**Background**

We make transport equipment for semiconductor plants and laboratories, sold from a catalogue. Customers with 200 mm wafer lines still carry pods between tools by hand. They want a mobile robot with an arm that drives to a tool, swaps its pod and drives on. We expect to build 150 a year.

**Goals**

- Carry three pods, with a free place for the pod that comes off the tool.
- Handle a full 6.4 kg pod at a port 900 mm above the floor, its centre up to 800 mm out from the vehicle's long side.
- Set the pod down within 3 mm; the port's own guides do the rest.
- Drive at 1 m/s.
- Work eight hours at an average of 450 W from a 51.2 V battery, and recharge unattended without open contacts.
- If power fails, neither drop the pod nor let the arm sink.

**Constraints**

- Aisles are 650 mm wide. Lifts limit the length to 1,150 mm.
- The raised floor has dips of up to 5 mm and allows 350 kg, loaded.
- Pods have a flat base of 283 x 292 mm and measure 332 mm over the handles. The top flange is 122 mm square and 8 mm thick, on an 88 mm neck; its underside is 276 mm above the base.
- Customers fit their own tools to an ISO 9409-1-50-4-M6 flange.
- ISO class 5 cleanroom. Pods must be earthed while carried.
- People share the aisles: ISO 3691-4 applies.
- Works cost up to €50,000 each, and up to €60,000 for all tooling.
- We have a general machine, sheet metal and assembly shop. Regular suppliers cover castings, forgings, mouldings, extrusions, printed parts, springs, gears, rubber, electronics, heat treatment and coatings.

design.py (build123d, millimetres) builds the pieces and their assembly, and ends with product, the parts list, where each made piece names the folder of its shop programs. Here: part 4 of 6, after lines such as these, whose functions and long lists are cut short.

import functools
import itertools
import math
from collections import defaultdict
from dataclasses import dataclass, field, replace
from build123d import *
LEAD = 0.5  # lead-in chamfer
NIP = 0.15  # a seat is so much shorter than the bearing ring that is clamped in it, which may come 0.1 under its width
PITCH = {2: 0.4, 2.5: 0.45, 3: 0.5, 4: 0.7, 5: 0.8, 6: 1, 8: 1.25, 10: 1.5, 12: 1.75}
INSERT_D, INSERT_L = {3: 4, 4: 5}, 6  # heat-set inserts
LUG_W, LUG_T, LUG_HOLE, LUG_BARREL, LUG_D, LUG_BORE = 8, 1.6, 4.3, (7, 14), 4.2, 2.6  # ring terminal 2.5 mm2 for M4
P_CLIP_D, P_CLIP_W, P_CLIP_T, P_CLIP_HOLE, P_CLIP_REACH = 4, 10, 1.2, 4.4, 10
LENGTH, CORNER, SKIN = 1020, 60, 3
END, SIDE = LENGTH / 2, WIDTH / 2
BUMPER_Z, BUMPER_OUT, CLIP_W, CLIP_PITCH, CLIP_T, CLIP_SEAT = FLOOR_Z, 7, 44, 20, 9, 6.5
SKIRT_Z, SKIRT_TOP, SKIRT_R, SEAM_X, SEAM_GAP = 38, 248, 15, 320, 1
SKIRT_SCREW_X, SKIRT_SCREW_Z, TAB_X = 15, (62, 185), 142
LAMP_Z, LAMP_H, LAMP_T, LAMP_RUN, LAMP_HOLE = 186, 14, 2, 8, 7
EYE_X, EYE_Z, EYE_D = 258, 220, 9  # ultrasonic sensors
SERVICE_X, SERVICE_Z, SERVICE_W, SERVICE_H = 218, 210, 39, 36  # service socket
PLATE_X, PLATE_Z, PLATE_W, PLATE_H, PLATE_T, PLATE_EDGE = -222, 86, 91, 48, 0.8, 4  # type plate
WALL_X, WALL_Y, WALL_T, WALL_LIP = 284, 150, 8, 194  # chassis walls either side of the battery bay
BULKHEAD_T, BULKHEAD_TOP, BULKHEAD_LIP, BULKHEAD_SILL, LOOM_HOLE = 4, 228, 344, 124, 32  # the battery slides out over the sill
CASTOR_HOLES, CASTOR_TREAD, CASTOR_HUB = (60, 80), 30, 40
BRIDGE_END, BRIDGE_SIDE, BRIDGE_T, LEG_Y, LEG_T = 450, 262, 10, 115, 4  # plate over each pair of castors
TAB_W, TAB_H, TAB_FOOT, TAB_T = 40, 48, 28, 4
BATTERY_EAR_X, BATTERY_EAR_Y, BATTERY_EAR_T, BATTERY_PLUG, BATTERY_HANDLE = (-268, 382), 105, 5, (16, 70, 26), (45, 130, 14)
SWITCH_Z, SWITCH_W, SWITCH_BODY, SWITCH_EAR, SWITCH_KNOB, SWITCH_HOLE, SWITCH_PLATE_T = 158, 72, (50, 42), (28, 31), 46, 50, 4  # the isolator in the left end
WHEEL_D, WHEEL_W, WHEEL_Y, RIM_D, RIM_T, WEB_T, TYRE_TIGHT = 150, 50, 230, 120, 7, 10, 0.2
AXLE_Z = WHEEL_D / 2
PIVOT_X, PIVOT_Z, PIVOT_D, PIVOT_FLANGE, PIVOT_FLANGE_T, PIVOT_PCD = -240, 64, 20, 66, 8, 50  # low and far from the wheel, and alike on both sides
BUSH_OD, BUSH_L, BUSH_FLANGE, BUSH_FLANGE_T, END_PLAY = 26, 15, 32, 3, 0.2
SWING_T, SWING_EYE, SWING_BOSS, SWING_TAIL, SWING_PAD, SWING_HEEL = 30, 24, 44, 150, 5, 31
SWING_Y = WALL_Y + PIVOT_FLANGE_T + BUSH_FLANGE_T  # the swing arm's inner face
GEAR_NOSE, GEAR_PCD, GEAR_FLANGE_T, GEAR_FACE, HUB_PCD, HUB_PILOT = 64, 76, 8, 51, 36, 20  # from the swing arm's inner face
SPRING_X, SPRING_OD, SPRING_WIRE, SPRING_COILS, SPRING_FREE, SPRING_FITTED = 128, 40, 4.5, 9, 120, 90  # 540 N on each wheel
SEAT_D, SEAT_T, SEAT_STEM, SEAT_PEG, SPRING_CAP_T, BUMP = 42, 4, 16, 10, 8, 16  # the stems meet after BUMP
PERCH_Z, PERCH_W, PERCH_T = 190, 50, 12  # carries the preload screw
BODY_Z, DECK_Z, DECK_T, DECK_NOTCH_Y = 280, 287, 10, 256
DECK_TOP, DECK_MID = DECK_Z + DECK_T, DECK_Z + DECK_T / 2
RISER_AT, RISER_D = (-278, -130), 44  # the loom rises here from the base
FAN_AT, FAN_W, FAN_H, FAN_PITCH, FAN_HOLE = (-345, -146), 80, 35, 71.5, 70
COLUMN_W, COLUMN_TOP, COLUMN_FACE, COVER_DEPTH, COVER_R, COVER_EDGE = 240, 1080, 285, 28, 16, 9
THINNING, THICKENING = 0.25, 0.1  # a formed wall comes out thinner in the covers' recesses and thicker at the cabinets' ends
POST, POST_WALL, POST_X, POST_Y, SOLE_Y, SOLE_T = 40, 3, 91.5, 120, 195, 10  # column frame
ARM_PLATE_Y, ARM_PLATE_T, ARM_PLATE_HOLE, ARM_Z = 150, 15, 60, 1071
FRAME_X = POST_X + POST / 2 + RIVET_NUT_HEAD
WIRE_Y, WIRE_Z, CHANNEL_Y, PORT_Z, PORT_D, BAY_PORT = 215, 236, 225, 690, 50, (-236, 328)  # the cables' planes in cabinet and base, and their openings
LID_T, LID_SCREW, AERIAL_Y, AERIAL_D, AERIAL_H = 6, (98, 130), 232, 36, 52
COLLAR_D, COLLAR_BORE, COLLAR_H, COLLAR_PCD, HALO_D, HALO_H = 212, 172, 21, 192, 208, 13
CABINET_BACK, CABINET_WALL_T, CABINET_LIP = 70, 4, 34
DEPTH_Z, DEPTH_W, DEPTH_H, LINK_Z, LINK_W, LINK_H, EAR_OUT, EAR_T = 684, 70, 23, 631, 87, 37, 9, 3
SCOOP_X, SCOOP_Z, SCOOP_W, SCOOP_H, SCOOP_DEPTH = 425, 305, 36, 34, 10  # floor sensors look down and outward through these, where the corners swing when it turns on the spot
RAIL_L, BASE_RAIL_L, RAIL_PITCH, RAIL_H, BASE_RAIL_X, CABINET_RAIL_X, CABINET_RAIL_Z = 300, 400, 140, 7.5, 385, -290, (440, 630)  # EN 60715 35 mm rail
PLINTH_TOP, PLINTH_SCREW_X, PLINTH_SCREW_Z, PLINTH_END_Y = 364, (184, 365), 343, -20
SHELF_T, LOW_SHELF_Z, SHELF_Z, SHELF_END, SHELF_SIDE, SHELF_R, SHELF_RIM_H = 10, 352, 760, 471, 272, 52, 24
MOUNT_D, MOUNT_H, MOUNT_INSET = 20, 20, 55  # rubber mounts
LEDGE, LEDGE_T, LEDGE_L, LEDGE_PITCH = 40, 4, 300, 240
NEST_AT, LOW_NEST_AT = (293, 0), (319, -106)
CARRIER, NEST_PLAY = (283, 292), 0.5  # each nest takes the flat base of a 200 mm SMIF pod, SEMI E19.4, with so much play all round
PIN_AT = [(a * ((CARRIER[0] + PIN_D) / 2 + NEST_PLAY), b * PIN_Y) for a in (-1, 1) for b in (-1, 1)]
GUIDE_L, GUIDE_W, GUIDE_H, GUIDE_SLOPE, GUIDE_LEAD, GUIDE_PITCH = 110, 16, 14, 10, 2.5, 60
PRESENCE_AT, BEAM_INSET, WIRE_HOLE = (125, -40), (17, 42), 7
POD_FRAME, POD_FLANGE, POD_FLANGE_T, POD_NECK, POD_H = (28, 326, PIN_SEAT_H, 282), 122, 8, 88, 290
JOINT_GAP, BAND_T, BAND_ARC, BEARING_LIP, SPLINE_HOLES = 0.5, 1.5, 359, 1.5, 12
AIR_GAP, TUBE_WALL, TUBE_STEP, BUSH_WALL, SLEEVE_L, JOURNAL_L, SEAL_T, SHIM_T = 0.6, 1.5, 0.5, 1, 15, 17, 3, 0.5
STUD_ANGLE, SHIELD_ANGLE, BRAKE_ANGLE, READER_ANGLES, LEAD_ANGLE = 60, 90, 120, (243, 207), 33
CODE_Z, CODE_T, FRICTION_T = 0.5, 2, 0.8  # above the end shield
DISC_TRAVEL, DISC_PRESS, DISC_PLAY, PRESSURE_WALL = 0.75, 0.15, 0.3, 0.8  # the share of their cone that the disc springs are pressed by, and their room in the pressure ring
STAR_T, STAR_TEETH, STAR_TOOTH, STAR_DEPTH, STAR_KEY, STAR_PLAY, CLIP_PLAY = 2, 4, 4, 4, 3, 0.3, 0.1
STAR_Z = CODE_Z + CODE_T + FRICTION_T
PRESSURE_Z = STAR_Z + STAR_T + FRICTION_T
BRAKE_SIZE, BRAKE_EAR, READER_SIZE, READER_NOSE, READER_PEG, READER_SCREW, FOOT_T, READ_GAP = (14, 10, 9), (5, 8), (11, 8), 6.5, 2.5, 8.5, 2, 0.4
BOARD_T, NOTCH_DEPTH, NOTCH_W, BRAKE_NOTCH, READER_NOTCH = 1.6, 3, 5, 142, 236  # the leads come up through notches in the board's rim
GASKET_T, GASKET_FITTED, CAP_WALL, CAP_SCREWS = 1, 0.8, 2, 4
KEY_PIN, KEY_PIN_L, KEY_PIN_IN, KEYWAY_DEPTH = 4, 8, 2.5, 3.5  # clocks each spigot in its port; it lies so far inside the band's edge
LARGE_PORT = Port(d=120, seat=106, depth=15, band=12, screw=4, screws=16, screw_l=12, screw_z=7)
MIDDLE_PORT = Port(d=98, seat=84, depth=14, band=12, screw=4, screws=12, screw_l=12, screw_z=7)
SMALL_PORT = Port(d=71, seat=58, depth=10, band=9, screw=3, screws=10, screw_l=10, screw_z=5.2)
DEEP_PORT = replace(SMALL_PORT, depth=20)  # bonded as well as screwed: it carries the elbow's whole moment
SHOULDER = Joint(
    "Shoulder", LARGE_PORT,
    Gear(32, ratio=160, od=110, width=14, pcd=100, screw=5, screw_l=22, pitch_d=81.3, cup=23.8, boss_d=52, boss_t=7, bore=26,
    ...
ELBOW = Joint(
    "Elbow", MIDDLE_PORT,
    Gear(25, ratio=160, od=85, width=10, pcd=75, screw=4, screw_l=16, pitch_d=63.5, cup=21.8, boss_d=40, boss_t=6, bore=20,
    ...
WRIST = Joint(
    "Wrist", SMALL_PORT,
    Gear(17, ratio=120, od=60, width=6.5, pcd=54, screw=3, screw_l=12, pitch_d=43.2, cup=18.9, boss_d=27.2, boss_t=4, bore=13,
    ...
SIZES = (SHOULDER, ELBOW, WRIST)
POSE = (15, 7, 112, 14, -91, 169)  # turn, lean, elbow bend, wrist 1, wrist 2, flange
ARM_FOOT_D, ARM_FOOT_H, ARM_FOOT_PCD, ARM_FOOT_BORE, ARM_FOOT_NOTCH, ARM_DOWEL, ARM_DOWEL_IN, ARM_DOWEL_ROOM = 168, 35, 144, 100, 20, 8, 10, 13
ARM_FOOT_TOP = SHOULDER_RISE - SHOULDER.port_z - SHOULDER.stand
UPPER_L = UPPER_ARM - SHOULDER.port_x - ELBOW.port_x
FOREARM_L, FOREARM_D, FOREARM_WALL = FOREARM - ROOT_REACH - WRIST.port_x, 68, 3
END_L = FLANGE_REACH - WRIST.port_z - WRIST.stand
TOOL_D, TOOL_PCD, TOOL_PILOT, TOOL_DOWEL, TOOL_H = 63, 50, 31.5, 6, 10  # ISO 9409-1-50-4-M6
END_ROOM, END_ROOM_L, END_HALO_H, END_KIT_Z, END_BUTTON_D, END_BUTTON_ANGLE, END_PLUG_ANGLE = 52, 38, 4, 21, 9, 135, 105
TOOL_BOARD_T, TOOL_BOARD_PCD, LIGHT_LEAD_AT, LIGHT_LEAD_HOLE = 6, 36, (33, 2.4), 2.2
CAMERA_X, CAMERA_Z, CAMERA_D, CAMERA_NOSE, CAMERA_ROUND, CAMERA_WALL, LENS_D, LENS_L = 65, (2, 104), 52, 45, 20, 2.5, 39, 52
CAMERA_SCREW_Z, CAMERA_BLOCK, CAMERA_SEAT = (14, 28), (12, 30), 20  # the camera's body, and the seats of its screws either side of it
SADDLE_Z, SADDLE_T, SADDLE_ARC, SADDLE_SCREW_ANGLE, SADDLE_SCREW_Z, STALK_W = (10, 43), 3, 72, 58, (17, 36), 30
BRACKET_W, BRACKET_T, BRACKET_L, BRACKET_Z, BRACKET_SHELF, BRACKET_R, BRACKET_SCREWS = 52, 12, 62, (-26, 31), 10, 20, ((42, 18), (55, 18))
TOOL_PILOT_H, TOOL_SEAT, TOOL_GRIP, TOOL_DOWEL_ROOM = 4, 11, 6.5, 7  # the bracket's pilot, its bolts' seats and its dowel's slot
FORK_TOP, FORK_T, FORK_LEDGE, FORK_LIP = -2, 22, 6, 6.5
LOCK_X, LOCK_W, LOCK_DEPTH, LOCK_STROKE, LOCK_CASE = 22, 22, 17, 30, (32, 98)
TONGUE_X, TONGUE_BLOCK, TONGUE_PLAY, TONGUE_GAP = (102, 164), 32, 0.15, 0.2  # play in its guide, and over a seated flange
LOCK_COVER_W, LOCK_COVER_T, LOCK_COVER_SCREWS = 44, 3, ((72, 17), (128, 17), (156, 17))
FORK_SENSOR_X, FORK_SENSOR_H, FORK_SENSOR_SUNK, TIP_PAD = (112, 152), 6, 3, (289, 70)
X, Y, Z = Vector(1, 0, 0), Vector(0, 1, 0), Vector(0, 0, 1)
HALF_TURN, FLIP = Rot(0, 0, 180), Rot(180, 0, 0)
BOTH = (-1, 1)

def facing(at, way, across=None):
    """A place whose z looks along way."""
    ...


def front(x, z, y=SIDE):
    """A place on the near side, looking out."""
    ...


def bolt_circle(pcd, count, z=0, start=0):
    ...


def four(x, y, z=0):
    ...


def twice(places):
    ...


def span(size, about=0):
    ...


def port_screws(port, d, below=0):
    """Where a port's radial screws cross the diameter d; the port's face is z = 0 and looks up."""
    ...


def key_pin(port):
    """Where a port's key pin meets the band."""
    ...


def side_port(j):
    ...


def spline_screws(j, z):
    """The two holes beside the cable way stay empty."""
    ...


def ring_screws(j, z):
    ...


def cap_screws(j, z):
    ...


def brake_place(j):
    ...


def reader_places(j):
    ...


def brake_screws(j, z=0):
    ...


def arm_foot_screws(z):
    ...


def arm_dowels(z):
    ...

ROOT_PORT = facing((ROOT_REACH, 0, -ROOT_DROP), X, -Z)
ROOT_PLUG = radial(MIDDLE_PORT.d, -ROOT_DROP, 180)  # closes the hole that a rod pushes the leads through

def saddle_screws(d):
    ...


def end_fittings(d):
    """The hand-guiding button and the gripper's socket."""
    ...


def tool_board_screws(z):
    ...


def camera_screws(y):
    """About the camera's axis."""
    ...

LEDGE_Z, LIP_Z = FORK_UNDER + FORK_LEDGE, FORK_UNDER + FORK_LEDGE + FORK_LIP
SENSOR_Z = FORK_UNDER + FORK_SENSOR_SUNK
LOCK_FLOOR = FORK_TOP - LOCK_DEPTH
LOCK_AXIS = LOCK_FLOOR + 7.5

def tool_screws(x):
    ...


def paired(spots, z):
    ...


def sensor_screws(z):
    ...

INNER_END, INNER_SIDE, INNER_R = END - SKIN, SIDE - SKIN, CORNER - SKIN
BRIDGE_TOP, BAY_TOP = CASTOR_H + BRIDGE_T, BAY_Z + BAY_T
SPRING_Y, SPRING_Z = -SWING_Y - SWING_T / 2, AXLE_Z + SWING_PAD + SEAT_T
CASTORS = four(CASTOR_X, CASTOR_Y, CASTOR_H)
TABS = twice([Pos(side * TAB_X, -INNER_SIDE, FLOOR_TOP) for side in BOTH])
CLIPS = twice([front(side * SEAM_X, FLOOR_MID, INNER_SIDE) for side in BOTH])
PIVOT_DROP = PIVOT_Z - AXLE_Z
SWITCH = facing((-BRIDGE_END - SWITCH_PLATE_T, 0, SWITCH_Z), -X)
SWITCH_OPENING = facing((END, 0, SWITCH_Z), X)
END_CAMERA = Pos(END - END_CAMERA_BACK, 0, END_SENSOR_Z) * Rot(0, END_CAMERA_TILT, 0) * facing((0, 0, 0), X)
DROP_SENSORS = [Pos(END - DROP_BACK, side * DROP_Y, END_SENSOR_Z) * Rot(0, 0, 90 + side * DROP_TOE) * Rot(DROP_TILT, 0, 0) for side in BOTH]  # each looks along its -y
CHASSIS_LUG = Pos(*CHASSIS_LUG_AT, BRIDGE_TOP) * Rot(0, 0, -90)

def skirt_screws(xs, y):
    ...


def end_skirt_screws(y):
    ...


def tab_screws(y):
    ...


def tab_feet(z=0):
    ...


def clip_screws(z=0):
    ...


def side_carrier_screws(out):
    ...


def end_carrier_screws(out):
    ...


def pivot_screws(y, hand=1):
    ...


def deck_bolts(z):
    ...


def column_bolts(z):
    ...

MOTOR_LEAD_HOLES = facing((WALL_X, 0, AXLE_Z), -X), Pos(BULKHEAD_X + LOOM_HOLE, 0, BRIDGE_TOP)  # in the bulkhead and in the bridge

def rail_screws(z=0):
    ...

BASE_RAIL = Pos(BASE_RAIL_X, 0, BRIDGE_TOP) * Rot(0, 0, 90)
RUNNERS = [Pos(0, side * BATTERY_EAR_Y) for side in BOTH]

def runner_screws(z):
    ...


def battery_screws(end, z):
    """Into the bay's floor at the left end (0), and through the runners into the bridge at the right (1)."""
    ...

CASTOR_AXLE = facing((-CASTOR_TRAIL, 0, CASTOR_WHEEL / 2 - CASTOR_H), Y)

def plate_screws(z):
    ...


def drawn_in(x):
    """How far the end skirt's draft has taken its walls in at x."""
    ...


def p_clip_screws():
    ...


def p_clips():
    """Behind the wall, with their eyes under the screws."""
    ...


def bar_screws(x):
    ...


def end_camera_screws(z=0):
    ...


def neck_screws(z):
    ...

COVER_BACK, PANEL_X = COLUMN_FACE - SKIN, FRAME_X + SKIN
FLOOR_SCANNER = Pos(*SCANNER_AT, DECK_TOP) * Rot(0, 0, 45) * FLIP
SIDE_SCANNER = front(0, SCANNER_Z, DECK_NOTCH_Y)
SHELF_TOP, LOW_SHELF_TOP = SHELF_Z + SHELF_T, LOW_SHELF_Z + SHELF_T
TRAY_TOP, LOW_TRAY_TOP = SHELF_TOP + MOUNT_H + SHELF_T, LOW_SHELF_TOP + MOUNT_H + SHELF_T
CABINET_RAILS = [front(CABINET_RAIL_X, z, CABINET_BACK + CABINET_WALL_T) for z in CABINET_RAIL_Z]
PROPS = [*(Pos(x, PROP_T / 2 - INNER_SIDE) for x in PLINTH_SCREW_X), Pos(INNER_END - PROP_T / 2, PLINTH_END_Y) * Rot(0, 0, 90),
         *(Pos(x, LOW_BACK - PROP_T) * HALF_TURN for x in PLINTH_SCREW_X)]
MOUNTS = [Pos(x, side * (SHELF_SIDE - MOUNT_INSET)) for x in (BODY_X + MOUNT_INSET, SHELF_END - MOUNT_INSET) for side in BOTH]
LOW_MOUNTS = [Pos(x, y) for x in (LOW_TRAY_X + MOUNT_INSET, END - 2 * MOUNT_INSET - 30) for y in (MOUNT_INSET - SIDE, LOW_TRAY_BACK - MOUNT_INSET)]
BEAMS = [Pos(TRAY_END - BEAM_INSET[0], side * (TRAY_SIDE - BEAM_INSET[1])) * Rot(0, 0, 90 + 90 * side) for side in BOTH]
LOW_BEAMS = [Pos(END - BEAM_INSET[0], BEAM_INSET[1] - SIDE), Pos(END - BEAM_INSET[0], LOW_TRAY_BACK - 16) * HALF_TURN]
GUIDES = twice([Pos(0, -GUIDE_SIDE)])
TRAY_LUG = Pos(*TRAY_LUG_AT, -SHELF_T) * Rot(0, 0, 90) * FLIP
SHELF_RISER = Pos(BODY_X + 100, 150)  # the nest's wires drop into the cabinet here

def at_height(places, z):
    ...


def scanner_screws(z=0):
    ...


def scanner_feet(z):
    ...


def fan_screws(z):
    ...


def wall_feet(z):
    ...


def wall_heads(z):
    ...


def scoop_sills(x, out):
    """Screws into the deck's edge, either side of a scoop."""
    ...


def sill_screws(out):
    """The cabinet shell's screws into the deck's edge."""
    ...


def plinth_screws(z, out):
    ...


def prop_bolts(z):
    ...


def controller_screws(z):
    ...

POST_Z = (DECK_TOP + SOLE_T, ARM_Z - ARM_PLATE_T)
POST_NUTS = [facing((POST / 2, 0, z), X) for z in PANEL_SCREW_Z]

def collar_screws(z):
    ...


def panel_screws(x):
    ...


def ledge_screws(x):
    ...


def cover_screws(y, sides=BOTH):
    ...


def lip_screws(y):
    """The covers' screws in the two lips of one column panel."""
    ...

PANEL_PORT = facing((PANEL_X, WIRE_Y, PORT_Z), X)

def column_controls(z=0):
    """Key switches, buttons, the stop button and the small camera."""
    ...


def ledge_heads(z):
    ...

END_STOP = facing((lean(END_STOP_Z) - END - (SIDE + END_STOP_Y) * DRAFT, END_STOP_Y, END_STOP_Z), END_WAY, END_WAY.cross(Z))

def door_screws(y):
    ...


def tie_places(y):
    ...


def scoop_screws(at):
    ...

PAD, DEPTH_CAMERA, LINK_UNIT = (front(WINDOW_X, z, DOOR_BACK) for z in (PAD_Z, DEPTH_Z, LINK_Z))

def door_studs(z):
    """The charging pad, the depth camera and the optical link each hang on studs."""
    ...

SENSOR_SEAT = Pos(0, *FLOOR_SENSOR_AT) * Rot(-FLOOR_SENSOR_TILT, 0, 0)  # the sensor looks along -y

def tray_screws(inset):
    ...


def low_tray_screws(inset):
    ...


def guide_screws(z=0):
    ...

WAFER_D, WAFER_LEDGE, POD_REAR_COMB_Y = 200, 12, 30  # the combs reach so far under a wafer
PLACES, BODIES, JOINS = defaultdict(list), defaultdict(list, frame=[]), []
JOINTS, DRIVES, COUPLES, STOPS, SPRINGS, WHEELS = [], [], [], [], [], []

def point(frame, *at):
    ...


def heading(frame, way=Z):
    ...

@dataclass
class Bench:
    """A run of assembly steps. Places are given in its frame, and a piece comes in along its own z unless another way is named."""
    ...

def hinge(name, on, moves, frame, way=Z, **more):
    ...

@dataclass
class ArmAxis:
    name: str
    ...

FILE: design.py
def arm_axes():
    turn, tilt, bend, pitch, yaw, roll = POSE
    output = Pos(0, 0, ARM_Z + ARM_FOOT_TOP + SHOULDER.stand)
    base = ArmAxis("base", SHOULDER, output * Rot(0, 0, turn - 90), output, "turret", "frame", turn, 270, 120)
    output = base.port * Pos(0, 0, SHOULDER.stand)
    shoulder = ArmAxis("shoulder", SHOULDER, output * Rot(0, 0, tilt), output, "upper arm", "turret", tilt, 180, 120)
    housing = shoulder.port * Pos(0, 0, UPPER_L) * FLIP * side_port(ELBOW).inverse()
    elbow = ArmAxis("elbow", ELBOW, housing, housing * Rot(0, 0, 180 - bend), "upper arm", "forearm", -bend, 163, 180)
    axes, port = [base, shoulder, elbow], elbow.mouth * ROOT_PORT * Pos(0, 0, FOREARM_L) * FLIP
    for name, on, moves, angle, limit, speed in (("wrist 1", "forearm", "wrist", pitch, 180, 150), ("wrist 2", "wrist", "hand", yaw, 180, 150),
                                                 ("wrist 3", "hand", "flange", roll, 270, 180)):
        housing = port * side_port(WRIST).inverse()
        axes.append(ArmAxis(name, WRIST, housing, housing * Rot(0, 0, angle), on, moves, angle, limit, speed))
        port = axes[-1].mouth
    return axes


AXES = arm_axes()
END_MODULE = AXES[-1].mouth * FLIP
GRIPPER = END_MODULE * facing((0, 0, END_L), X, Z)


def fit_key(bench, port, place, socket):
    bench.put("Key pin", place * key_pin(port) * Pos(0, 0, -KEY_PIN_L - 0.2), travel=20, press=socket)


def build_joint(a):
    """One joint, from the bare housing to its brake and encoders."""
    j, n, rotor, clutch = a.size, a.size.name, f"{a.name} rotor", f"{a.name} brake star"
    bench = Bench(a.housing, a.housing_body)
    housing = bench.put(f"{n} housing")
    fit_key(bench, j.port, side_port(j), housing)

    spindle = bench.aside(body=rotor)
    shaft = spindle.put(f"{n} rotor shaft")
    spindle.put(f"{n} sleeve", Pos(0, 0, j.shield_top + j.shaft_top - SLEEVE_L), press=shaft)  # while the bare shaft stands on the anvil
    magnets = spindle.put(f"{n} rotor", Pos(0, 0, j.stack_z), glue=shaft)
    for z, way in ((j.front_z, -Z), (j.rear_z, Z)):
        rings = [spindle.place(f"{n} ball bearing inner", Pos(0, 0, z)), spindle.place(f"{n} ball bearing outer", Pos(0, 0, z), a.housing_body)]
        spindle.step(rings, way=way)
        JOINS.append([rings[0], shaft, "press"])
    bench.put(f"{n} rotor seal", Pos(0, 0, j.seal_z), press=housing)
    stator = bench.put(f"{n} stator", Pos(0, 0, j.stack_z), glue=housing)
    bench.group(f"{a.name} spindle", spindle)
    bench.put(f"{n} bearing shim", Pos(0, 0, j.rear_z + j.balls.width))
    bench.put(f"{n} end shield", Pos(0, 0, j.shield_top))
    bench.screws("Flat", j.screw, 10, bolt_circle(j.shield_pcd, 3, j.shield_top, SHIELD_ANGLE))
    plug = bench.put(f"{n} wave generator", Pos(0, 0, j.spline_z), -Z, body=rotor, press=shaft)
    bench.put(f"{n} tube seal", Pos(0, 0, j.spline_z - SEAL_T), -Z, body=rotor, press=plug)
    bench.put(f"{n} circular spline", Pos(0, 0, j.spline_z), -Z)
    bench.screws("Cap", j.gear.screw, j.gear.screw_l, spline_screws(j, j.spline_z))

    out, fixed = Bench(a.output, a.output_body), a.output.inverse() * a.housing
    flange = out.put(f"{n} output flange")
    gland = out.aside(fixed, a.housing_body)
    ring = gland.put(f"{n} clamp ring", Pos(0, 0, -j.lip - j.ring_t))
    gland.put(f"{n} output seal", Pos(0, 0, -j.lip - j.ring_t), press=ring)
    out.group(f"{a.name} seal", gland)
    out.step([out.place(f"{n} roller bearing inner", Pos(0, 0, -j.lip)), out.place(f"{n} roller bearing outer", fixed * Pos(0, 0, -j.lip), a.housing_body)])
    out.put(f"{n} bearing nut", Pos(0, 0, j.nut_z))
    out.put(f"{n} bearing carrier", fixed, body=a.housing_body)
    cup = out.put(f"{n} flexspline", Pos(0, 0, j.boss_z))
    out.screws("Cap", j.gear.boss_screw, j.gear.boss_screw_l, bolt_circle(j.gear.boss_pcd, j.gear.boss_screws, j.boss_z + j.gear.boss_t))
    tube = out.put(f"{n} cable tube", press=flange)
    bench.group(f"{a.name} output", out, -Z)
    bench.screws("Flat", 3, 12, ring_screws(j, -j.lip - j.ring_t))

    top = bench.aside(Pos(0, 0, j.shield_top))
    top.put(f"{n} motor code ring", Pos(0, 0, CODE_Z), body=rotor, glue=shaft)
    washer = top.put(f"{n} friction washer", Pos(0, 0, STAR_Z - FRICTION_T), body=rotor)
    star = top.put(f"{n} brake star", Pos(0, 0, STAR_Z), body=clutch)
    top.put(f"{n} friction washer", Pos(0, 0, STAR_Z + STAR_T), body=rotor)
    top.put(f"{n} pressure ring", Pos(0, 0, PRESSURE_Z), body=rotor)
    for k in range(j.clutch.count):
        top.put(f"{n} disc spring", Pos(0, 0, j.pack_z + k * j.clutch.t), body=rotor)
    top.put(f"{n} brake shim", Pos(0, 0, j.clip_z - j.clutch.shim_t), body=rotor)
    top.put(f"{n} circlip", Pos(0, 0, j.clip_z), body=rotor, snap=shaft)
    top.put(f"{n} output code ring", fixed.inverse() * Pos(0, 0, j.output_code_z), body=a.output_body, glue=tube)
    top.put("Brake solenoid", brake_place(j), [X, 200 * Z])
    for name, at in zip(("Motor read head", f"{n} output read head"), reader_places(j)):
        top.put(name, at)
    top.screws("Cap", 2, 6, brake_screws(j, FOOT_T) + [p * Pos(READER_SCREW, 0, FOOT_T) for p in reader_places(j)])
    top.several(f"{n} board stud", bolt_circle(2 * j.stud_r, 3, 0, STUD_ANGLE))
    bench.steps += top.steps

    on, moves = (a.output_body, a.housing_body) if a.carries_housing else (a.housing_body, a.output_body)
    hinge(a.name, on, moves, a.housing, range=[-a.limit - a.angle, a.limit - a.angle])
    hinge(rotor, a.housing_body, rotor, a.housing * Pos(0, 0, j.stack_z))
    hinge(clutch, rotor, clutch, top.frame * Pos(0, 0, STAR_Z), holds_by=[washer, star])
    COUPLES.append({"follows": rotor, "drive": a.name, "ratio": j.gear.ratio if a.carries_housing else -j.gear.ratio, "between": [plug, cup], "unit": True})
    DRIVES.append({"joint": a.name, "by": [stator, magnets], "rated": j.gear.rated, "peak": j.peak, "speed": a.speed, "brake": True})
    return bench, housing


def close_joint(arm, a):
    """Once the leads are threaded through the whole arm, the board goes on between them. They are plugged in from above, and the cap follows."""
    j, n, bench = a.size, a.size.name, Bench(a.housing, a.housing_body, arm.steps)
    bench.put(f"{n} drive board", Pos(0, 0, j.board_z), travel=60)
    bench.several("Button screw M2.5x6", bolt_circle(2 * j.stud_r, 3, j.board_z + BOARD_T, STUD_ANGLE))
    bench.put(f"{n} gasket", Pos(0, 0, j.length), travel=40)
    bench.put(f"{n} cap", Pos(0, 0, j.length + GASKET_FITTED), travel=40)
    bench.screws("Button", j.screw, 8, cap_screws(j, j.length + GASKET_FITTED + CAP_WALL))


def close_port(bench, port, frame, body, socket):
    """The radial screws of a port, and the band over them."""
    there = Bench(frame, body, bench.steps)
    there.screws("Flat", port.screw, port.screw_l, port_screws(port, port.d - 2 * BAND_T, 0.2))
    band = there.place(PORT_BANDS[port])
    bench.steps.append({"put": [band], "in_place": "wound"})
    JOINS.append([band, socket, "glue"])


PORT_BANDS = {LARGE_PORT: "Large band", MIDDLE_PORT: "Middle band", SMALL_PORT: "Small band", DEEP_PORT: "Small band"}


def build_end_module():
    bench = Bench(END_MODULE, "flange")
    module = bench.put("End module")
    fit_key(bench, SMALL_PORT, FLIP, module)
    bench.put("Tool board", Pos(0, 0, END_ROOM_L), -Z)
    bench.screws("Cap", 3, 12, tool_board_screws(END_ROOM_L - TOOL_BOARD_T))
    bench.put("Flange light", Pos(0, 0, END_L - TOOL_H), glue=module)
    for name, at in zip(("Guiding button", "Tool socket"), end_fittings(SMALL_PORT.d)):
        bench.put(name, at)
    return bench, module


def build_camera(arm):
    camera = Bench(END_MODULE, "flange")
    camera.put("Camera housing")
    camera.put("Wrist camera", Pos(CAMERA_X, 0))
    camera.screws("Button", 2.5, 10, [Pos(CAMERA_X, 0) * p for p in camera_screws(CAMERA_SEAT)])
    arm.group("camera", camera, X)
    Bench(END_MODULE, "flange", arm.steps).screws("Button", 3, 8, saddle_screws(SMALL_PORT.d + 2 * SADDLE_T))


def build_gripper(arm, module):
    wrist = Bench(GRIPPER, "flange", arm.steps)
    wrist.put("Flange dowel", facing((-8, 0, TOOL_PCD / 2), X), press=module)
    wrist.put("Fork bracket", way=X)
    wrist.screws("Cap", 6, 16, tool_screws(TOOL_GRIP))
    bench = wrist.aside()
    fork = bench.put("Fork", travel=10)
    lock = bench.aside()
    actuator = [lock.place("Lock actuator"), lock.place("Lock rod", body="lock")]
    lock.step(actuator)
    lock.put("Lock tongue", way=X, body="lock")
    bench.group("lock", lock)
    bench.screws("Cap", 3, 8, [Pos(LOCK_CASE[0] - 4, 0, LOCK_FLOOR + 4)])
    bench.put("Lock cover", Pos(0, 0, FORK_TOP))
    bench.screws("Button", 3, 8, paired(LOCK_COVER_SCREWS, FORK_TOP + LOCK_COVER_T))
    bench.put("Fork sensor", Pos(0, 0, SENSOR_Z), -Z)
    bench.screws("Button", 3, 8, sensor_screws(SENSOR_Z - 2))
    for at in paired([TIP_PAD], LIP_Z):
        bench.put("Tip pad", at, press=fork)
    wrist.group("fork", bench, -Z, 100)
    wrist.screws("Flat", 5, 20, paired(BRACKET_SCREWS, BRACKET_SHELF))
    JOINTS.append({"name": "lock", "type": "slide", "on": "flange", "moves": "lock", "at": point(GRIPPER, LOCK_CASE[1], 0, LOCK_AXIS), "axis": heading(GRIPPER, X),
                   "range": [0, LOCK_STROKE]})
    DRIVES.append({"joint": "lock", "by": actuator, "rated": 50, "peak": 80, "speed": 25, "brake": True})  # its self-locking screw is the brake


def build_arm(arm):
    base, shoulder, elbow, *wrist = AXES

    def joint(a, way):
        bench, housing = build_joint(a)
        arm.group(f"{a.name} joint", bench, way)
        return housing

    arm.several("Arm dowel", arm_dowels(ARM_Z - ARM_DOWEL_IN))
    foot = arm.put("Arm foot", Pos(0, 0, ARM_Z))
    fit_key(arm, LARGE_PORT, base.mouth, foot)
    arm.screws("Cap", 10, 50, arm_foot_screws(ARM_Z + ARM_FOOT_H))
    turret = joint(base, Z)
    close_port(arm, LARGE_PORT, base.mouth, "frame", foot)
    socket = joint(shoulder, Z)
    close_port(arm, LARGE_PORT, base.port, "turret", turret)
    arm.put("Upper arm", shoulder.port, body="upper arm")
    close_port(arm, LARGE_PORT, shoulder.port, "upper arm", socket)
    close_port(arm, MIDDLE_PORT, elbow.port, "upper arm", joint(elbow, -X))
    bench = Bench(elbow.mouth, "forearm")
    root = bench.put("Forearm root")
    fit_key(bench, MIDDLE_PORT, Pos(), root)
    fit_key(bench, DEEP_PORT, ROOT_PORT, root)
    bench.screws("Button", 4, 8, [ROOT_PLUG])
    arm.group("forearm root", bench, -Z)
    close_port(arm, MIDDLE_PORT, elbow.mouth, "forearm", root)
    bench = bench.aside(ROOT_PORT)
    tube = bench.put("Forearm")
    JOINS.append([bench.put("Forearm inner spigot", way=-Z, glue=tube), root, "glue"])
    bench.put("Forearm outer spigot", Pos(0, 0, FOREARM_L) * FLIP, -Z, glue=tube)
    arm.group("forearm tube", bench)
    close_port(arm, DEEP_PORT, bench.frame, "forearm", root)
    for a in wrist:
        close_port(arm, SMALL_PORT, a.port, a.housing_body, joint(a, -X))
    bench, module = build_end_module()
    arm.group("end module", bench)
    close_port(arm, SMALL_PORT, wrist[-1].mouth, "flange", module)
    for a in AXES:
        close_joint(arm, a)
    build_gripper(arm, module)
    build_camera(arm)


# ---------------------------------------------------------------- base and body
SIDES, HANDS = {"near": Pos(), "far": HALF_TURN}, {"near": 1, "far": -1}

# Units on the rails: width, height and depth, fins, grams, and what they are
RAIL_UNITS = {
    "Main fuse": (36, 84, 70, 0, 260, "fuse holder 80 V DC with an 80 A main fuse, a 40 A charging fuse and a 16 A auxiliary fuse"),
    "Contactor": (45, 80, 86, 0, 480, "safety contactor 80 V DC 80 A with precharge, coil 24 V"),
    "Terminal block": (50, 64, 44, 0, 160, "distribution terminal block 80 A with fuses and an earth bar"),
    "Wheel drive": (56, 100, 92, 4, 750, "servo drive 48 V 15 A, 40 A peak, with safe torque off and brake output"),
    "Base module": (54, 90, 60, 0, 240, "safe input and output module 24 V 3 W, 16 channels"),
    "Brake chopper": (40, 100, 92, 3, 520, "brake chopper 200 W with resistor, switching on at 60 V"),
    "Converter": (64, 100, 92, 4, 900, "DC/DC converter 48 V to 24 V 480 W, with remote on and off"),
    "Charge controller": (90, 100, 92, 6, 1400, "charge controller 58 V 30 A for two inductive pads"),
    "Computer": (170, 130, 70, 12, 2200, "fanless navigation computer 24 V 60 W, with six 5 V USB 3 ports and a coaxial camera port"),
    "Safety controller": (90, 110, 110, 0, 620, "safety controller 24 V 6 W, PL e, 20 inputs"),
    "Radio": (56, 110, 100, 0, 560, "network switch and Wi-Fi client 24 V 12 W"),
    "Shelf module": (100, 100, 70, 0, 380, "fieldbus input and output module 24 V 4 W, 32 channels"),
}
BASE_UNITS = ("Wheel drive", "Base module", "Main fuse", "Contactor", "Contactor", "Terminal block", "Wheel drive")  # all in the left end: the battery leaves by the right
CABINET_UNITS = {side: (("Safety controller", "Terminal block", "Shelf module"), upper)
                 for side, upper in (("near", ("Converter", "Charge controller", "Brake chopper", "Radio")), ("far", ("Computer", "Radio")))}
UNIT_GAP = 6


def along_rail(names):
    """The units' places, side by side about the rail's middle."""
    widths = [RAIL_UNITS[name][0] + UNIT_GAP for name in names]
    return [Pos(sum(widths[:k]) + (width - sum(widths)) / 2, 0) for k, width in enumerate(widths)]


def fit_rail(bench, kind, at, names, screw_l):
    rail = bench.put(kind, at)
    bench.screws("Button", 4, screw_l, [at * p for p in rail_screws(1)])
    for name, p in zip(names, along_rail(names)):
        bench.put(name, at * p, snap=rail)


def build_chassis(robot):
    floor = robot.put("Floor plate")
    walls = [robot.put(name, weld=floor) for name in ("Chassis wall", "Far chassis wall")]
    robot.put("Battery tray", weld=walls)
    for (side, turn), wall in zip(SIDES.items(), walls):
        bulkhead = robot.put("Bulkhead", turn, weld=[floor, *walls])
        legs = [robot.put("Bridge leg", turn * Pos(0, k * LEG_Y), weld=[floor, bulkhead]) for k in BOTH]
        bridge = robot.put("Castor bridge", turn, weld=[*legs, bulkhead])
        robot.put("Spring perch", turn * Pos(HANDS[side] * SPRING_X, SPRING_Y, PERCH_Z), -Y, weld=wall)
    robot.put("Switch plate", SWITCH, weld=bridge)
    for at, plate in zip(MOTOR_LEAD_HOLES, (bulkhead, bridge)):
        robot.pressed("Middle grommet", [HALF_TURN * at], plate)

def build_drive(robot, side):
    """A geared servo and its wheel on a sprung swing arm. Both arms pivot at the left, so that driving and braking change both wheels' loads alike."""
    swing, wheel, chassis, hand = f"{side} swing arm", f"{side} wheel", Bench(SIDES[side], "frame", robot.steps), HANDS[side]
    pivot, axle, spring_at = front(hand * PIVOT_X, PIVOT_Z, WALL_Y), front(0, AXLE_Z, SWING_Y), Pos(hand * SPRING_X, SPRING_Y)
    chassis.put("Pivot pin", pivot)
    chassis.screws("Flat", 6, 16, pivot_screws(WALL_Y + PIVOT_FLANGE_T - 2, hand))

    bench = chassis.aside(axle, swing)
    arm = bench.put("Swing arm", Pos() if hand > 0 else Pos(0, 0, SWING_T) * Rot(0, 180, 0))
    for at in (Pos(0, 0, SWING_T), FLIP):
        bench.put("Pivot bush", Pos(hand * PIVOT_X, PIVOT_DROP) * at, press=arm)
    servo = [bench.place("Wheel servo", HALF_TURN if hand > 0 else Pos()), bench.place("Wheel servo output", body=wheel)]
    bench.step(servo, way=-Z)
    bench.screws("Cap", 5, 30, bolt_circle(GEAR_PCD, 4, SWING_T - 7, 45))
    foot = axle.inverse() * spring_at * Pos(0, 0, SPRING_Z)
    seat = bench.put("Spring seat", foot, press=arm)
    spring = bench.put("Wheel spring", foot, body="frame")
    cap = bench.put("Spring cap", foot * Pos(0, 0, SPRING_FITTED) * FLIP, -Z, body="frame")
    chassis.group(f"{side} drive", bench)
    end = pivot * Pos(0, 0, PIVOT_FLANGE_T + SWING_T + 2 * BUSH_FLANGE_T + END_PLAY)
    chassis.put("Pivot washer", end)
    chassis.screws("Cap", 8, 16, [end * Pos(0, 0, 2)])
    chassis.put("Lock nut", spring_at * Pos(0, 0, PERCH_Z + PERCH_T), [5 * Z, -200 * Y])
    chassis.screws("Cap", 12, 35, [spring_at * Pos(0, 0, SPRING_Z + SPRING_FITTED + SPRING_CAP_T - 5 + 35)])

    rim = bench.aside(Pos(0, 0, GEAR_FACE), wheel)
    tyre = rim.put("Tyre", press=rim.put("Wheel hub"))
    chassis.group(f"{side} wheel", rim, [10.5 * Z, 300 * Y])
    chassis.screws("Cap", 6, 20, [axle * p for p in bolt_circle(HUB_PCD, 6, GEAR_FACE + WEB_T)], wheel)

    # The range is that on a level floor. Over a dip the arm also drops 2 degrees, until its heel meets the floor plate
    rise = round(math.degrees((BUMP - LEAD) / (SPRING_X - PIVOT_X)), 1)
    hinge(swing, "frame", swing, chassis.frame * Pos(hand * PIVOT_X, SPRING_Y, PIVOT_Z), -hand * Y, range=[0, rise])
    hinge(wheel, swing, wheel, Pos(point(chassis.frame, 0, -WHEEL_Y, AXLE_Z)), Y)
    STOPS.append({"joint": swing, "at": rise, "between": [seat, cap]})
    SPRINGS.append({"copy": spring, "from": [swing, point(bench.frame * foot)], "to": ["frame", point(bench.frame * foot, 0, 0, SPRING_FITTED)]})
    DRIVES.append({"joint": wheel, "by": servo, "rated": 24, "peak": 60, "speed": 900, "brake": True})
    WHEELS.append([wheel, tyre])


def build_castors(robot):
    for k, at in enumerate(CASTORS, 1):
        fork, wheel = f"castor {k}", f"castor wheel {k}"
        parts = [robot.place("Castor plate", at), robot.place("Castor fork", at, fork), robot.place("Castor wheel", at, wheel)]
        robot.step(parts, way=-Z)
        robot.screws("Cap", 8, 12, [at * p * FLIP for p in four(*(v / 2 for v in CASTOR_HOLES), -3)])
        hinge(fork, "frame", fork, at)
        hinge(wheel, fork, wheel, at * CASTOR_AXLE)
        WHEELS.append([wheel, parts[-1]])


def build_side(robot, side):
    """A side skirt, and the safety edges of that side and one end."""
    base, plate = Bench(SIDES[side], "frame", robot.steps), front(PLATE_X, PLATE_Z)
    bench = base.aside()
    skirt = bench.put("Side skirt")
    for k in BOTH:
        bench.put("Skirt eye", front(k * EYE_X, EYE_Z), glue=skirt)
    bench.put("Service socket", front(SERVICE_X, SERVICE_Z), glue=skirt)
    bench.put("Type plate", plate)
    bench.screws("Button", 2.5, 6, [plate * p for p in plate_screws(PLATE_T)])
    base.group(f"{side} side skirt", bench, -Y)
    base.screws("Button", 4, 8, skirt_screws(span(2 * (SEAM_X - SKIRT_SCREW_X)), SIDE) + tab_screws(SIDE))
    for name, way, screws in (("Side", -Y, side_carrier_screws), ("End", X, end_carrier_screws)):
        carrier = base.put(f"{name} edge carrier", way=way)
        base.screws("Flat", 4, 10, screws(SKIN))
        base.put(f"{name} bumper", way=way, glue=carrier)


def build_end_skirt(robot, side):
    """The end skirts go on last, and come off first for service."""
    base = Bench(SIDES[side], "frame", robot.steps)
    bench = base.aside()
    skirt = bench.put("End skirt")
    for at in (Pos(END, drawn_in(END) - SIDE, LAMP_Z), Pos(END, SIDE - drawn_in(END), LAMP_Z) * FLIP):
        bench.put("Corner lamp", at, X - Y, glue=skirt)
    if side == "near":
        bench.pressed("Blind grommet", [SWITCH_OPENING], skirt)
    sensors = bench.aside()
    bar = sensors.put("Sensor bar")
    sensors.pressed("Insert", bar_screws(INNER_END), bar)
    sensors.pressed("Insert M4", end_camera_screws(), bar)
    sensors.put("Depth camera", END_CAMERA, -Z)
    sensors.screws("Button", 4, 8, end_camera_screws(-EAR_T))
    for at in DROP_SENSORS:
        sensors.put("Floor sensor", at, Y, 40, glue=bar)
    bench.group(f"{side} end sensors", sensors, -X)
    bench.screws("Button", 3, 8, bar_screws(END))
    bench.several("Lead clip", p_clips())
    bench.screws("Button", 4, 12, p_clip_screws())
    bench.several("Nut M4", [at * Pos(0, 0, 2 * P_CLIP_T) for at in p_clips()])
    base.group(f"{side} end skirt", bench, X)
    base.screws("Button", 4, 8, end_skirt_screws(SIDE - drawn_in(SEAM_X + SKIRT_SCREW_X - 3)))


def fit_lug(bench, at):
    bench.put("Earth lug", at, travel=40)
    bench.screws("Button", 4, 8, [at * Pos(0, 0, LUG_T)])


def build_base(robot):
    build_chassis(robot)
    fit_lug(robot, HALF_TURN * CHASSIS_LUG)
    build_castors(robot)
    for side in SIDES:
        build_drive(robot, side)
    robot.several("Battery runner", RUNNERS)
    robot.screws("Flat", 4, 16, [at * p for at in RUNNERS for p in runner_screws(BAY_TOP - 1)])
    robot.put("Battery", Pos(0, 0, BAY_TOP), X, LENGTH)  # unplugged and unscrewed, it is drawn out over the runners onto a trolley
    robot.screws("Cap", 5, 10, battery_screws(0, BAY_TOP + BATTERY_EAR_T))
    robot.screws("Cap", 5, 22, battery_screws(1, BAY_TOP + BATTERY_EAR_T))
    fit_rail(robot, "Base rail", HALF_TURN * BASE_RAIL, BASE_UNITS, 8)
    robot.put("Main switch", SWITCH)
    robot.screws("Button", 4, 8, [SWITCH * p for p in four(*SWITCH_EAR, EAR_T)])
    for at in TABS:
        robot.put("Skirt bracket", at)
        robot.screws("Cap", 4, 12, [at * p for p in tab_feet(TAB_T)])
    for side in SIDES:
        build_side(robot, side)
    for at in CLIPS:
        robot.put("Bumper clip", at)
        robot.screws("Button", 4, 12, [at * p for p in clip_screws(CLIP_SEAT)])


def build_deck(robot):
    bench = Bench()
    bench.pressed("Middle grommet", [Pos(*RISER_AT, DECK_TOP)], bench.put("Deck"))
    for turn in SIDES.values():
        bench.put("Scanner", turn * FLOOR_SCANNER, -Z)
        bench.put("Scanner", turn * SIDE_SCANNER, Y)
        bench.put("Fan", turn * Pos(*FAN_AT, DECK_TOP))
        bench.put("Neck corner", turn, -Z)
        for at in PROPS:
            bench.put("Shelf post", turn * at)
    bench.screws("Button", 4, 12, twice(neck_screws(DECK_Z - SKIN)))
    bench.screws("Flat", 5, 16, twice([FLOOR_SCANNER * p for p in scanner_screws(DECK_T)] + scanner_feet(DECK_Z)))
    bench.screws("Flat", 6, 20, twice([p * FLIP for p in prop_bolts(DECK_Z)]))
    bench.screws("Cap", 4, 45, twice(fan_screws(DECK_TOP + FAN_H)))
    robot.group("deck", bench)
    robot.screws("Flat", 8, 20, twice(deck_bolts(DECK_TOP)))


def build_column(robot):
    bench = Bench()
    sole = bench.put("Column sole")
    corners = twice([Pos(POST_X, side * POST_Y) for side in BOTH])
    posts = [bench.put("Column post", at, weld=sole) for at in corners]
    bench.put("Arm plate", weld=posts)
    for at, post in zip(corners, posts):
        bench.pressed("Rivet nut", [at * p for p in POST_NUTS], post, "crimp")
    bench.put("Arm controller", Pos(0, 0, POST_Z[0]), -Y)
    for at in controller_screws(POST_Z[0] + 3):
        bench.put("Cap screw M6x12", at, [30 * Z, math.copysign(200, at.position.Y) * Y])
    robot.group("column frame", bench, travel=100)
    robot.screws("Cap", 8, 30, twice(column_bolts(POST_Z[0])))
    for side, turn in SIDES.items():
        body, bench = Bench(turn, "frame", robot.steps), Bench(turn)
        panel = bench.put("Column panel")
        bench.pressed("Clinch nut M4", [p * FLIP for p in lip_screws(COVER_BACK - SKIN)], panel)
        bench.pressed("Clinch nut M6", [p * FLIP for p in ledge_screws(FRAME_X)], panel)
        bench.pressed("Large grommet", [PANEL_PORT], panel)
        body.group(f"{side} column panel", bench, [70 * Z, 500 * X])
        body.screws("Button", 6, 16, panel_screws(PANEL_X))
        bench = Bench(turn)
        bench.pressed("Clinch nut M6", [p * FLIP for p in ledge_heads(SHELF_Z - LEDGE_T)], bench.put("Shelf ledge"))
        body.group(f"{side} ledge", bench, X)
        body.screws("Cap", 6, 12, ledge_screws(PANEL_X + LEDGE_T))


def fit_control(bench, name, at, wall, guard):
    """A 22 mm control, held by its ring nut behind the panel."""
    if guard:
        bench.put("Stop guard", at)
    bench.put(name, at * Pos(0, 0, 2 * guard))
    bench.put("Panel nut", at * Pos(0, 0, -wall) * FLIP, travel=60)


def fit_scoop(bench, x):
    at = front(x, SCOOP_Z)
    insert = bench.aside(at)
    scoop = insert.put("Sensor scoop")
    insert.pressed("Insert", scoop_screws(Pos(0, 0, -SKIN)), scoop)
    bench.group(scoop.lower(), insert, -Z)
    bench.screws("Button", 3, 8, scoop_screws(at))
    bench.put("Floor sensor", at * SENSOR_SEAT, -Z, 30, glue=scoop)


def build_cabinet(robot, side):
    body = Bench(SIDES[side], "frame", robot.steps)
    bench = body.aside()
    wall = bench.put("Cabinet wall")
    bench.pressed("Clinch nut M6", [p * FLIP for p in wall_heads(SHELF_Z - CABINET_WALL_T)], wall)
    bench.pressed("Small grommet", [front(*BAY_PORT, CABINET_BACK + CABINET_WALL_T)], wall)
    for at in tie_places(CABINET_BACK + CABINET_WALL_T):
        bench.put("Cabinet tie", at)
    bench.screws("Flat", 3, 12, [p * FLIP for p in tie_places(CABINET_BACK)])
    body.group(f"{side} cabinet wall", bench, travel=600)
    body.screws("Cap", 6, 12, wall_feet(DECK_TOP + CABINET_WALL_T))
    for at, names in zip(CABINET_RAILS, CABINET_UNITS[side]):
        fit_rail(body, "Rail", at, names, 5)

    door = body.aside()
    plate = door.put("Cabinet door")
    for at in door_studs(SKIN):
        door.put("Clinch stud", at * FLIP, -Z, 20, press=plate)
    for name, at in (("Charging pad", PAD), ("Depth camera", DEPTH_CAMERA), ("Optical link", LINK_UNIT)):
        door.put(name, at, -Z)
    door.several("Nut M4", [p * FLIP for p in door_studs(-EAR_T)])
    door.put("Hatch", way=-Y, glue=plate)
    door.put("Pad bezel", PAD * Pos(0, 0, SKIN), glue=plate)
    bench = body.aside()
    bench.put("Cabinet shell")
    bench.group(f"{side} cabinet door", door, Y)
    bench.screws("Button", 3, 6, door_screws(SIDE))
    fit_scoop(bench, -SCOOP_X)
    fit_control(bench, "Stop button", END_STOP * Pos(0, 0, THICKENING), SKIN + THICKENING, guard=True)
    body.group(f"{side} cabinet shell", bench, -Y)
    body.screws("Button", 3, 8, sill_screws(SKIN))
    body.screws("Button", 3, 12, tie_places(SIDE))


def fit_tray(body, name, top, nest, mounts, beams, rim_screws):
    """A nest for one pod, on four rubber mounts."""
    body.several("Rubber mount", at_height(mounts, top - SHELF_T - MOUNT_H))
    bench, centre = body.aside(), Pos(*nest, top)
    tray = bench.put(name)
    for spot in PIN_AT:
        bench.put("Nest pin", centre * Pos(*spot), press=tray)
    for at in GUIDES:
        bench.put("Nest guide", centre * at)
    bench.screws("Cap", 4, 16, [centre * at * p for at in GUIDES for p in guide_screws(GUIDE_H - 6)])
    fit_lug(bench, centre * TRAY_LUG)
    bench.put("Presence sensor", centre * Pos(*PRESENCE_AT))
    bench.several("Beam sensor", at_height(beams, top))
    bench.screws("Button", 3, 8, at_height([centre * Pos(*PRESENCE_AT), *at_height(beams, top)], 2))
    bench.put(f"{name} rim")
    bench.screws("Button", 3, 8, rim_screws)
    body.group(f"{name} {len(PLACES[name])}".lower(), bench)
    body.screws("Flat", 6, 16, at_height(mounts, top))


def build_shelves(robot, side):
    body = Bench(SIDES[side], "frame", robot.steps)
    body.put("Low shelf", way=[2 * Z, -400 * Y])
    body.screws("Flat", 6, 20, prop_bolts(LOW_SHELF_TOP))
    bench = body.aside()
    bench.put("Plinth")
    fit_scoop(bench, SCOOP_X)
    body.group(f"{side} plinth", bench, -Y)
    body.screws("Button", 3, 8, plinth_screws(DECK_MID, SKIN) + plinth_screws(PLINTH_SCREW_Z, SKIN) + scoop_sills(SCOOP_X, SKIN))
    fit_tray(body, "Low tray", LOW_TRAY_TOP, LOW_NEST_AT, LOW_MOUNTS, LOW_BEAMS, low_tray_screws(0))
    bench = body.aside()
    shelf = bench.put("Upper shelf")
    bench.put("Shelf rim", way=X, glue=shelf)
    bench.pressed("Small grommet", at_height([SHELF_RISER], SHELF_TOP), shelf)
    body.group(f"{side} upper shelf", bench, travel=400)
    body.screws("Flat", 6, 20, ledge_heads(SHELF_TOP) + [HALF_TURN * p for p in wall_heads(SHELF_TOP)])
    fit_tray(body, "Upper tray", TRAY_TOP, NEST_AT, MOUNTS, BEAMS, tray_screws(0))


def build_column_top(robot):
    robot.put("Column lid")
    robot.screws("Flat", 4, 12, four(*LID_SCREW, ARM_Z + LID_T))
    robot.several("Aerial", twice([Pos(0, -AERIAL_Y, ARM_Z + LID_T)]))
    collar = robot.put("Collar", Pos(0, 0, ARM_Z))
    robot.screws("Cap", 4, 25, collar_screws(ARM_Z + COLLAR_H + LID_T - 9))
    robot.put("Light ring", Pos(0, 0, ARM_Z + COLLAR_H + LID_T), glue=collar)
    for side, turn in SIDES.items():
        bench, controls = Bench(turn), column_controls()
        cover = bench.put("Column cover")
        for name, at in zip(("Push button", "White push button", "Key switch", "Key switch", "Stop button"), controls["buttons"] + controls["keys"] + controls["stop"]):
            fit_control(bench, name, at, SKIN - THINNING, guard=name == "Stop button")
        bench.put("Side camera", *controls["spy"], glue=cover)
        bench.put("Screen", *controls["screen"], glue=cover)
        robot.group(f"{side} column cover", bench, -Y)
        robot.screws("Button", 4, 8, [turn * p for p in cover_screws(COLUMN_FACE)])


PODS = [Pos(*NEST_AT, TRAY_TOP), HALF_TURN * Pos(*NEST_AT, TRAY_TOP), Pos(*LOW_NEST_AT, LOW_TRAY_TOP)]


def load_pods(robot):
    for at, body in zip(PODS, ("pod", "frame", "frame")):
        bench = Bench(at, body, robot.steps)
        parts = [bench.place(f"Pod {name}") for name in ("shell", "door", "combs", "handles", "flange")]
        bench.step(parts, way=[28 * Z, 500 * X])
        if body == "frame":
            JOINS.extend([parts[0], f"Nest pin-{n}", "rests"] for n, pin in enumerate(PLACES["Nest pin"], 1) if (pin.position - at.position).length < CARRIER[0])
    # The pod runs in no guide: the fork carries it
    JOINTS.append({"name": "pod", "type": "slide", "on": "frame", "moves": "pod", "at": point(PODS[0]), "axis": [0, 0, 1], "range": [0, LIFT], "comes_out": True})


def build_robot():
    robot = Bench()
    build_base(robot)
    build_deck(robot)
    build_column(robot)
    for side in SIDES:
        build_cabinet(robot, side)
    for side in SIDES:
        build_shelves(robot, side)
    build_column_top(robot)
    build_arm(robot)
    for side in SIDES:
        build_end_skirt(robot, side)
    load_pods(robot)
    return robot.steps


def placed(name, piece):
    return [at * piece for at in PLACES[name]]


# ================================================================ what each piece is
STEEL, ALUMINIUM, SHEET, CASTING, ALLOY_STEEL = "mild steel S235", "aluminium 6061-T6", "aluminium 5052-H32", "aluminium A356", "alloy steel 42CrMo4"
WHITE, ARM_GREY, FRAME_GREY, BLACK = "#e9e9f0 paint", "#5f6273 paint", "dark grey paint", "black plastic"


def made(material, finish, *names, **more):
    return {name: {"folder": name.lower().replace(" ", "_"), "material": material, "finish": finish, **more} for name in names}


def bought(what, material, finish, grams, **more):
    return {"bought": what, "material": material, "finish": finish, "grams": grams, **more}


def thread(m, at, length, male=False, pitch=None):
    """A thread, from a place down its z."""
    return {"male": male, "d": m, "pitch": pitch or PITCH[m], "from": point(at), "to": point(at, 0, 0, -length)}


def joint_pieces(j):
    n, m, g, c = j.name, j.motor, j.gear, j.clutch
    motor = f"frameless brushless motor {m.od} x {m.stack}, 48 V, {m.torque} N m continuous, {m.peak} N m peak, {m.rpm} rpm, {round(m.torque * m.rpm * math.pi / 30, -1):.0f} W"
    gear = f"strain wave reducer, high-torque cup set size {g.size}, ratio {g.ratio}, {g.rated} N m rated, {g.peak} N m peak"
    return {
        **made(CASTING, ARM_GREY, f"{n} housing"), **made(ALUMINIUM, "aluminium", f"{n} bearing carrier", f"{n} end shield"),
        **made("aluminium 7075-T6", "aluminium", f"{n} clamp ring"),
        **made(ALLOY_STEEL, "blackened steel", f"{n} output flange", threads=[thread(j.rollers.d, Pos(0, 0, j.boss_z), j.collar + NIP, True, j.nut_pitch)]),
        **made(ALLOY_STEEL, "blackened steel", f"{n} bearing nut", threads=[thread(j.rollers.d, Pos(0, 0, j.nut_t), j.nut_t, False, j.nut_pitch)]),
        **made(ALLOY_STEEL, "steel", f"{n} rotor shaft"), **made("stainless steel 304", "stainless steel", f"{n} brake star", f"{n} cable tube"),
        **made("phosphor bronze", "bronze", f"{n} friction washer"), **made(ALLOY_STEEL, "blackened steel", f"{n} pressure ring"),
        f"{n} disc spring": bought(f"ball bearing disc spring {c.od} x {c.bore} x {c.t}, free height {c.t + c.cone:g}, {c.newtons} N at {DISC_TRAVEL:.0%} of its travel", "spring steel",
                                   "blackened steel", round((c.od ** 2 - c.bore ** 2) * c.t / 162, 1), flexible=True),
        f"{n} brake shim": bought(f"shim ring {j.nose} x {c.shim_d} x {c.shim_t}", "steel", "steel", round((c.shim_d ** 2 - j.nose ** 2) * c.shim_t / 162, 1)),
        f"{n} circlip": bought(f"circlip DIN 471 {j.nose} x {c.clip_t}", "spring steel", "blackened steel", round(j.nose / 14, 1), flexible=True),
        **made("FR4", "green plastic", f"{n} drive board"), **made("rubber NBR", "black rubber", f"{n} gasket"), **made("PA12", "#85879b paint", f"{n} cap"),
        **{f"{n} {part}": bought(motor, "steel", finish, grams) for part, finish, grams in zip(("stator", "rotor"), ("copper", "steel"), m.grams)},
        **{f"{n} {part}": bought(gear, "steel", "steel", grams) for part, grams in zip(("circular spline", "flexspline", "wave generator"), g.grams)},
        **{f"{n} roller bearing {ring}": bought(j.rollers.name, "steel", "steel", grams) for ring, grams in zip(("outer", "inner"), j.rollers.grams)},
        **{f"{n} ball bearing {ring}": {"bought": j.balls.name} for ring in ("outer", "inner")},
        f"{n} output seal": bought(f"rotary shaft seal {j.neck} x {j.seal} x {SEAL_T}", "rubber NBR", "black rubber", round(j.neck / 12)),
        **{f"{n} {part} seal": bought(f"rotary shaft seal {d} x {outside} x {width}, type G", "rubber NBR", "black rubber", round(d * width / 50, 1))
           for part, d, outside, width in (("rotor", j.balls.d, *j.rotor_seal), ("tube", j.tube, j.tube_seal, SEAL_T))},
        f"{n} output read head": bought(f"magnetic absolute encoder read head 3.3 V, 19 bit, for a {j.output_code_d:g} mm ring", "plastic", BLACK, 1),
        f"{n} board stud": bought(f"hexagon spacer M2.5 x {j.stud}, male and female", "brass", "brass", 2, threads=[thread(2.5, Pos(), 4, True), thread(2.5, Pos(0, 0, j.stud), 6)]),
        f"{n} bearing shim": bought(f"shim ring {j.balls.od - 4} x {j.balls.od} x {SHIM_T}", "steel", "steel", round(j.balls.od / 45, 1)),
        f"{n} sleeve": bought(f"plain bearing bush {j.tube} x {j.tube + 2 * BUSH_WALL} x {SLEEVE_L}, PTFE lined", "bronze", "bronze", round(j.tube / 6)),
        **{f"{n} {side} code ring": bought(f"magnetic code ring {bore} x {d:g} x {CODE_T}", "steel", "blackened steel", round(grams))
           for side, bore, d, grams in (("motor", j.nose, j.code_d, j.code_d / 4),
                                        ("output", j.tube_end, j.output_code_d, (j.output_code_d ** 2 - j.tube_end ** 2) * CODE_T / 162))}}


SCANNER_HOLES = scanner_screws() + [SIDE_SCANNER.inverse() * p for p in scanner_feet(DECK_TOP)]
SERVO = "geared servo motor 48 V 400 W with 20:1 planetary gearbox, encoder and 24 V holding brake"
CASTOR = "short-trail swivel castor for driverless vehicles, 80 mm conductive polyurethane wheel, 150 kg"
ACTUATOR = f"electric linear actuator 24 V 5 W, {LOCK_STROKE} mm stroke, 80 N, self-locking, with end switches"
POD = f"static-dissipative pod for {WAFER_D} mm wafers, base {CARRIER[0]} x {CARRIER[1]}, with a {POD_FLANGE} mm robot flange"
PIECES = {
    **made(STEEL, FRAME_GREY, "Floor plate", "Chassis wall", "Battery tray", "Bulkhead", "Bridge leg", "Castor bridge", "Spring perch", "Column sole", "Column post", "Arm plate"),
    **made(STEEL, FRAME_GREY, "Far chassis wall", "Switch plate"), **made(SHEET, "black paint", "Side edge carrier", "End edge carrier"),
    **made(STEEL, "zinc steel", "Skirt bracket", "Spring seat", "Spring cap"), **made(ALLOY_STEEL, "steel", "Pivot pin"), **made("spring steel", "steel", "Wheel spring"),
    **made(ALUMINIUM, "aluminium", "Swing arm", "Wheel hub", "Deck", "Shelf post", "Shelf ledge", "Cabinet tie", "Arm foot", "End module", "Fork bracket", "Lock cover"),
    **made(ALUMINIUM, "nickel", "Fork"),
    **made(ALUMINIUM, WHITE, "Column lid", "Low shelf", "Upper shelf", "Low tray", "Upper tray"), **made(ALUMINIUM, ARM_GREY, "Forearm", "Forearm inner spigot", "Forearm outer spigot"),
    **made(SHEET, WHITE, "Side skirt", "Column panel", "Cabinet wall", "Cabinet door", "Hatch", "Plinth", "Shelf rim", "Low tray rim", "Upper tray rim"),
    **made("ABS", WHITE, "End skirt", "Column cover", "Cabinet shell"), **made(CASTING, ARM_GREY, "Upper arm", "Forearm root"),
    **made("PA12", WHITE, "Sensor scoop", "Neck corner"), **made("PA12", "black paint", "Bumper clip", "Sensor bar"), **made("PA12", "#a4abc0 paint", "Camera housing"),
    **made("acetal (POM)", BLACK, "Nest guide", "Battery runner"), **made("aluminium 7075-T6", "dark grey paint", "Lock tongue"),
    **made(ALUMINIUM, "black paint", "Collar"), **made("stainless steel 303", "stainless steel", "Nest pin"),
    **made("stainless steel 304", "stainless steel", "Type plate"), **made("rubber EPDM", "black rubber", "Pad bezel", *PORT_BANDS.values()),
    **{name: piece for j in SIZES for name, piece in joint_pieces(j).items()},
    "Brake solenoid": bought("pin brake solenoid 12 V 2 W, spring applied", "steel", "zinc steel", 9),
    "Motor read head": bought("magnetic encoder read head 3.3 V, 17 bit", "plastic", BLACK, 1),
    "Tool board": bought("potted tool input and output module for 48 V, with a converter to 24 V 1 A", "plastic", "green plastic", 22),
    "Flange light": bought("LED ring 24 V 1 W", "plastic", "#9db8ff plastic", 4),
    "Guiding button": bought("push button switch M9, 24 V", "plastic", BLACK, 4, threads=[thread(END_BUTTON_D, Pos(), 10, True, 0.5)]),
    "Tool socket": bought("circular socket M9, 8 pole", "brass", "nickel", 6, threads=[thread(END_BUTTON_D, Pos(), 10, True, 0.5)]),
    "Wrist camera": bought("5 megapixel camera with lens, ring light and coaxial video link, 24 V 4 W", "aluminium", BLACK, 130,
                           threads=[thread(2.5, p, 7) for p in camera_screws(CAMERA_BLOCK[1] / 2)]),
    "Key pin": {"bought": "ISO2338 4x8"}, "Flange dowel": {"bought": "ISO2338 6x14"}, "Arm dowel": {"bought": "ISO2338 8x20"}, "Lock nut": {"bought": "ISO4035 M12"},
    "Clinch nut M4": {"bought": "CLINCH M4"}, "Clinch nut M6": {"bought": "CLINCH M6"}, "Clinch stud": {"bought": "STUD M4x10"}, "Nut M4": {"bought": "ISO4032 M4"},
    "Insert": {"bought": f"INSERT M3x{INSERT_L}"}, "Insert M4": {"bought": f"INSERT M4x{INSERT_L}"},
    "Earth lug": bought("bare ring terminal 2.5 mm2, M4", "copper, tinned", "tin", 1.2), "Lead clip": bought(f"nylon P-clip {P_CLIP_D} mm, {P_CLIP_W} wide, M4", "PA6", BLACK, 0.6),
    "Rivet nut": bought("steel rivet nut M6, set in a 3 mm wall", "zinc steel", "zinc steel", 4.3, threads=[thread(6, Pos(0, 0, -4.7), 6.5)]),
    **{f"{size} grommet": bought(f"push-in cable grommet for a {hole} mm hole", "rubber EPDM", "black rubber", round(hole / 12))
       for size, hole in (("Large", PORT_D), ("Middle", RISER_D), ("Small", LOOM_HOLE))},
    "Blind grommet": bought(f"push-in blind grommet for a {SWITCH_HOLE} mm hole", "rubber EPDM", "white rubber", 9),
    "Lock actuator": bought(ACTUATOR, "plastic", BLACK, 26),
    "Lock rod": bought(ACTUATOR, "steel", "steel", 8, threads=[thread(4, facing((TONGUE_X[0] + 8, 0, LOCK_AXIS), X), 8, True)]),
    "Fork sensor": bought("photoelectric sensor 24 V 0.5 W", "plastic", "dark grey plastic", 14),
    "Tip pad": bought("push-in rubber buffer 9 x 7", "rubber", "dark grey rubber", 1),
    "Castor plate": bought(CASTOR, "steel", "zinc steel", 295), "Castor fork": bought(CASTOR, "steel", "zinc steel", 260), "Castor wheel": bought(CASTOR, "polyurethane", "grey plastic", 200),
    "Wheel servo": bought(SERVO, "steel", "black paint", 2900, threads=[thread(5, p, GEAR_FLANGE_T) for p in bolt_circle(GEAR_PCD, 4, 0, 45)]),
    "Wheel servo output": bought(SERVO, "steel", "steel", 420, threads=[thread(6, p, 13) for p in bolt_circle(HUB_PCD, 6, GEAR_FACE)]),
    "Pivot bush": bought("flanged bush 20 x 26 x 15", "sintered bronze", "bronze", 28), "Pivot washer": bought("large washer ISO 7093 M8", "steel", "zinc steel", 6),
    "Tyre": bought("press-on tyre 150 x 50, conductive polyurethane on a steel band", "polyurethane", "dark grey plastic", 750),
    "Battery": bought("lithium iron phosphate battery 51.2 V 88 Ah with protection board (BMS), fuse, thermistors and pull handle", "steel", "#2c3f66 paint", 44000),
    "Main switch": bought("rotary battery isolator switch, 2 pole, 80 V DC 125 A, with lockable handle", "plastic", "red plastic", 420),
    **{name: bought(f"DIN rail EN 60715 35 x 7.5, {length} long", "steel", "zinc steel", round(0.35 * length)) for name, length in (("Rail", RAIL_L), ("Base rail", BASE_RAIL_L))},

    **{name: bought(what, "plastic", "aluminium" if fins else "grey plastic", grams) for name, (*_, fins, grams, what) in RAIL_UNITS.items()},
    "Arm controller": bought("arm controller 48 V 1500 W for DC supply, with CAN FD master", "steel", "grey paint", 6500),
    "Fan": bought("filter fan 80 mm 24 V 3 W", "plastic", BLACK, 140),
    "Scanner": bought("safety laser scanner 24 V 4 W, 270 degrees", "plastic", BLACK, 560, threads=[thread(5, p, 9) for p in SCANNER_HOLES]),
    "Skirt eye": bought("ultrasonic sensor 24 V 0.4 W", "plastic", BLACK, 5), "Service socket": bought("service socket, network and pendant", "plastic", BLACK, 35),
    "Corner lamp": bought("flexible LED strip 24 V 1 W", "PVC", "#bfe4ff plastic", 5), "Light ring": bought("LED ring 24 V 6 W", "plastic", "#cfe6ff plastic", 140),
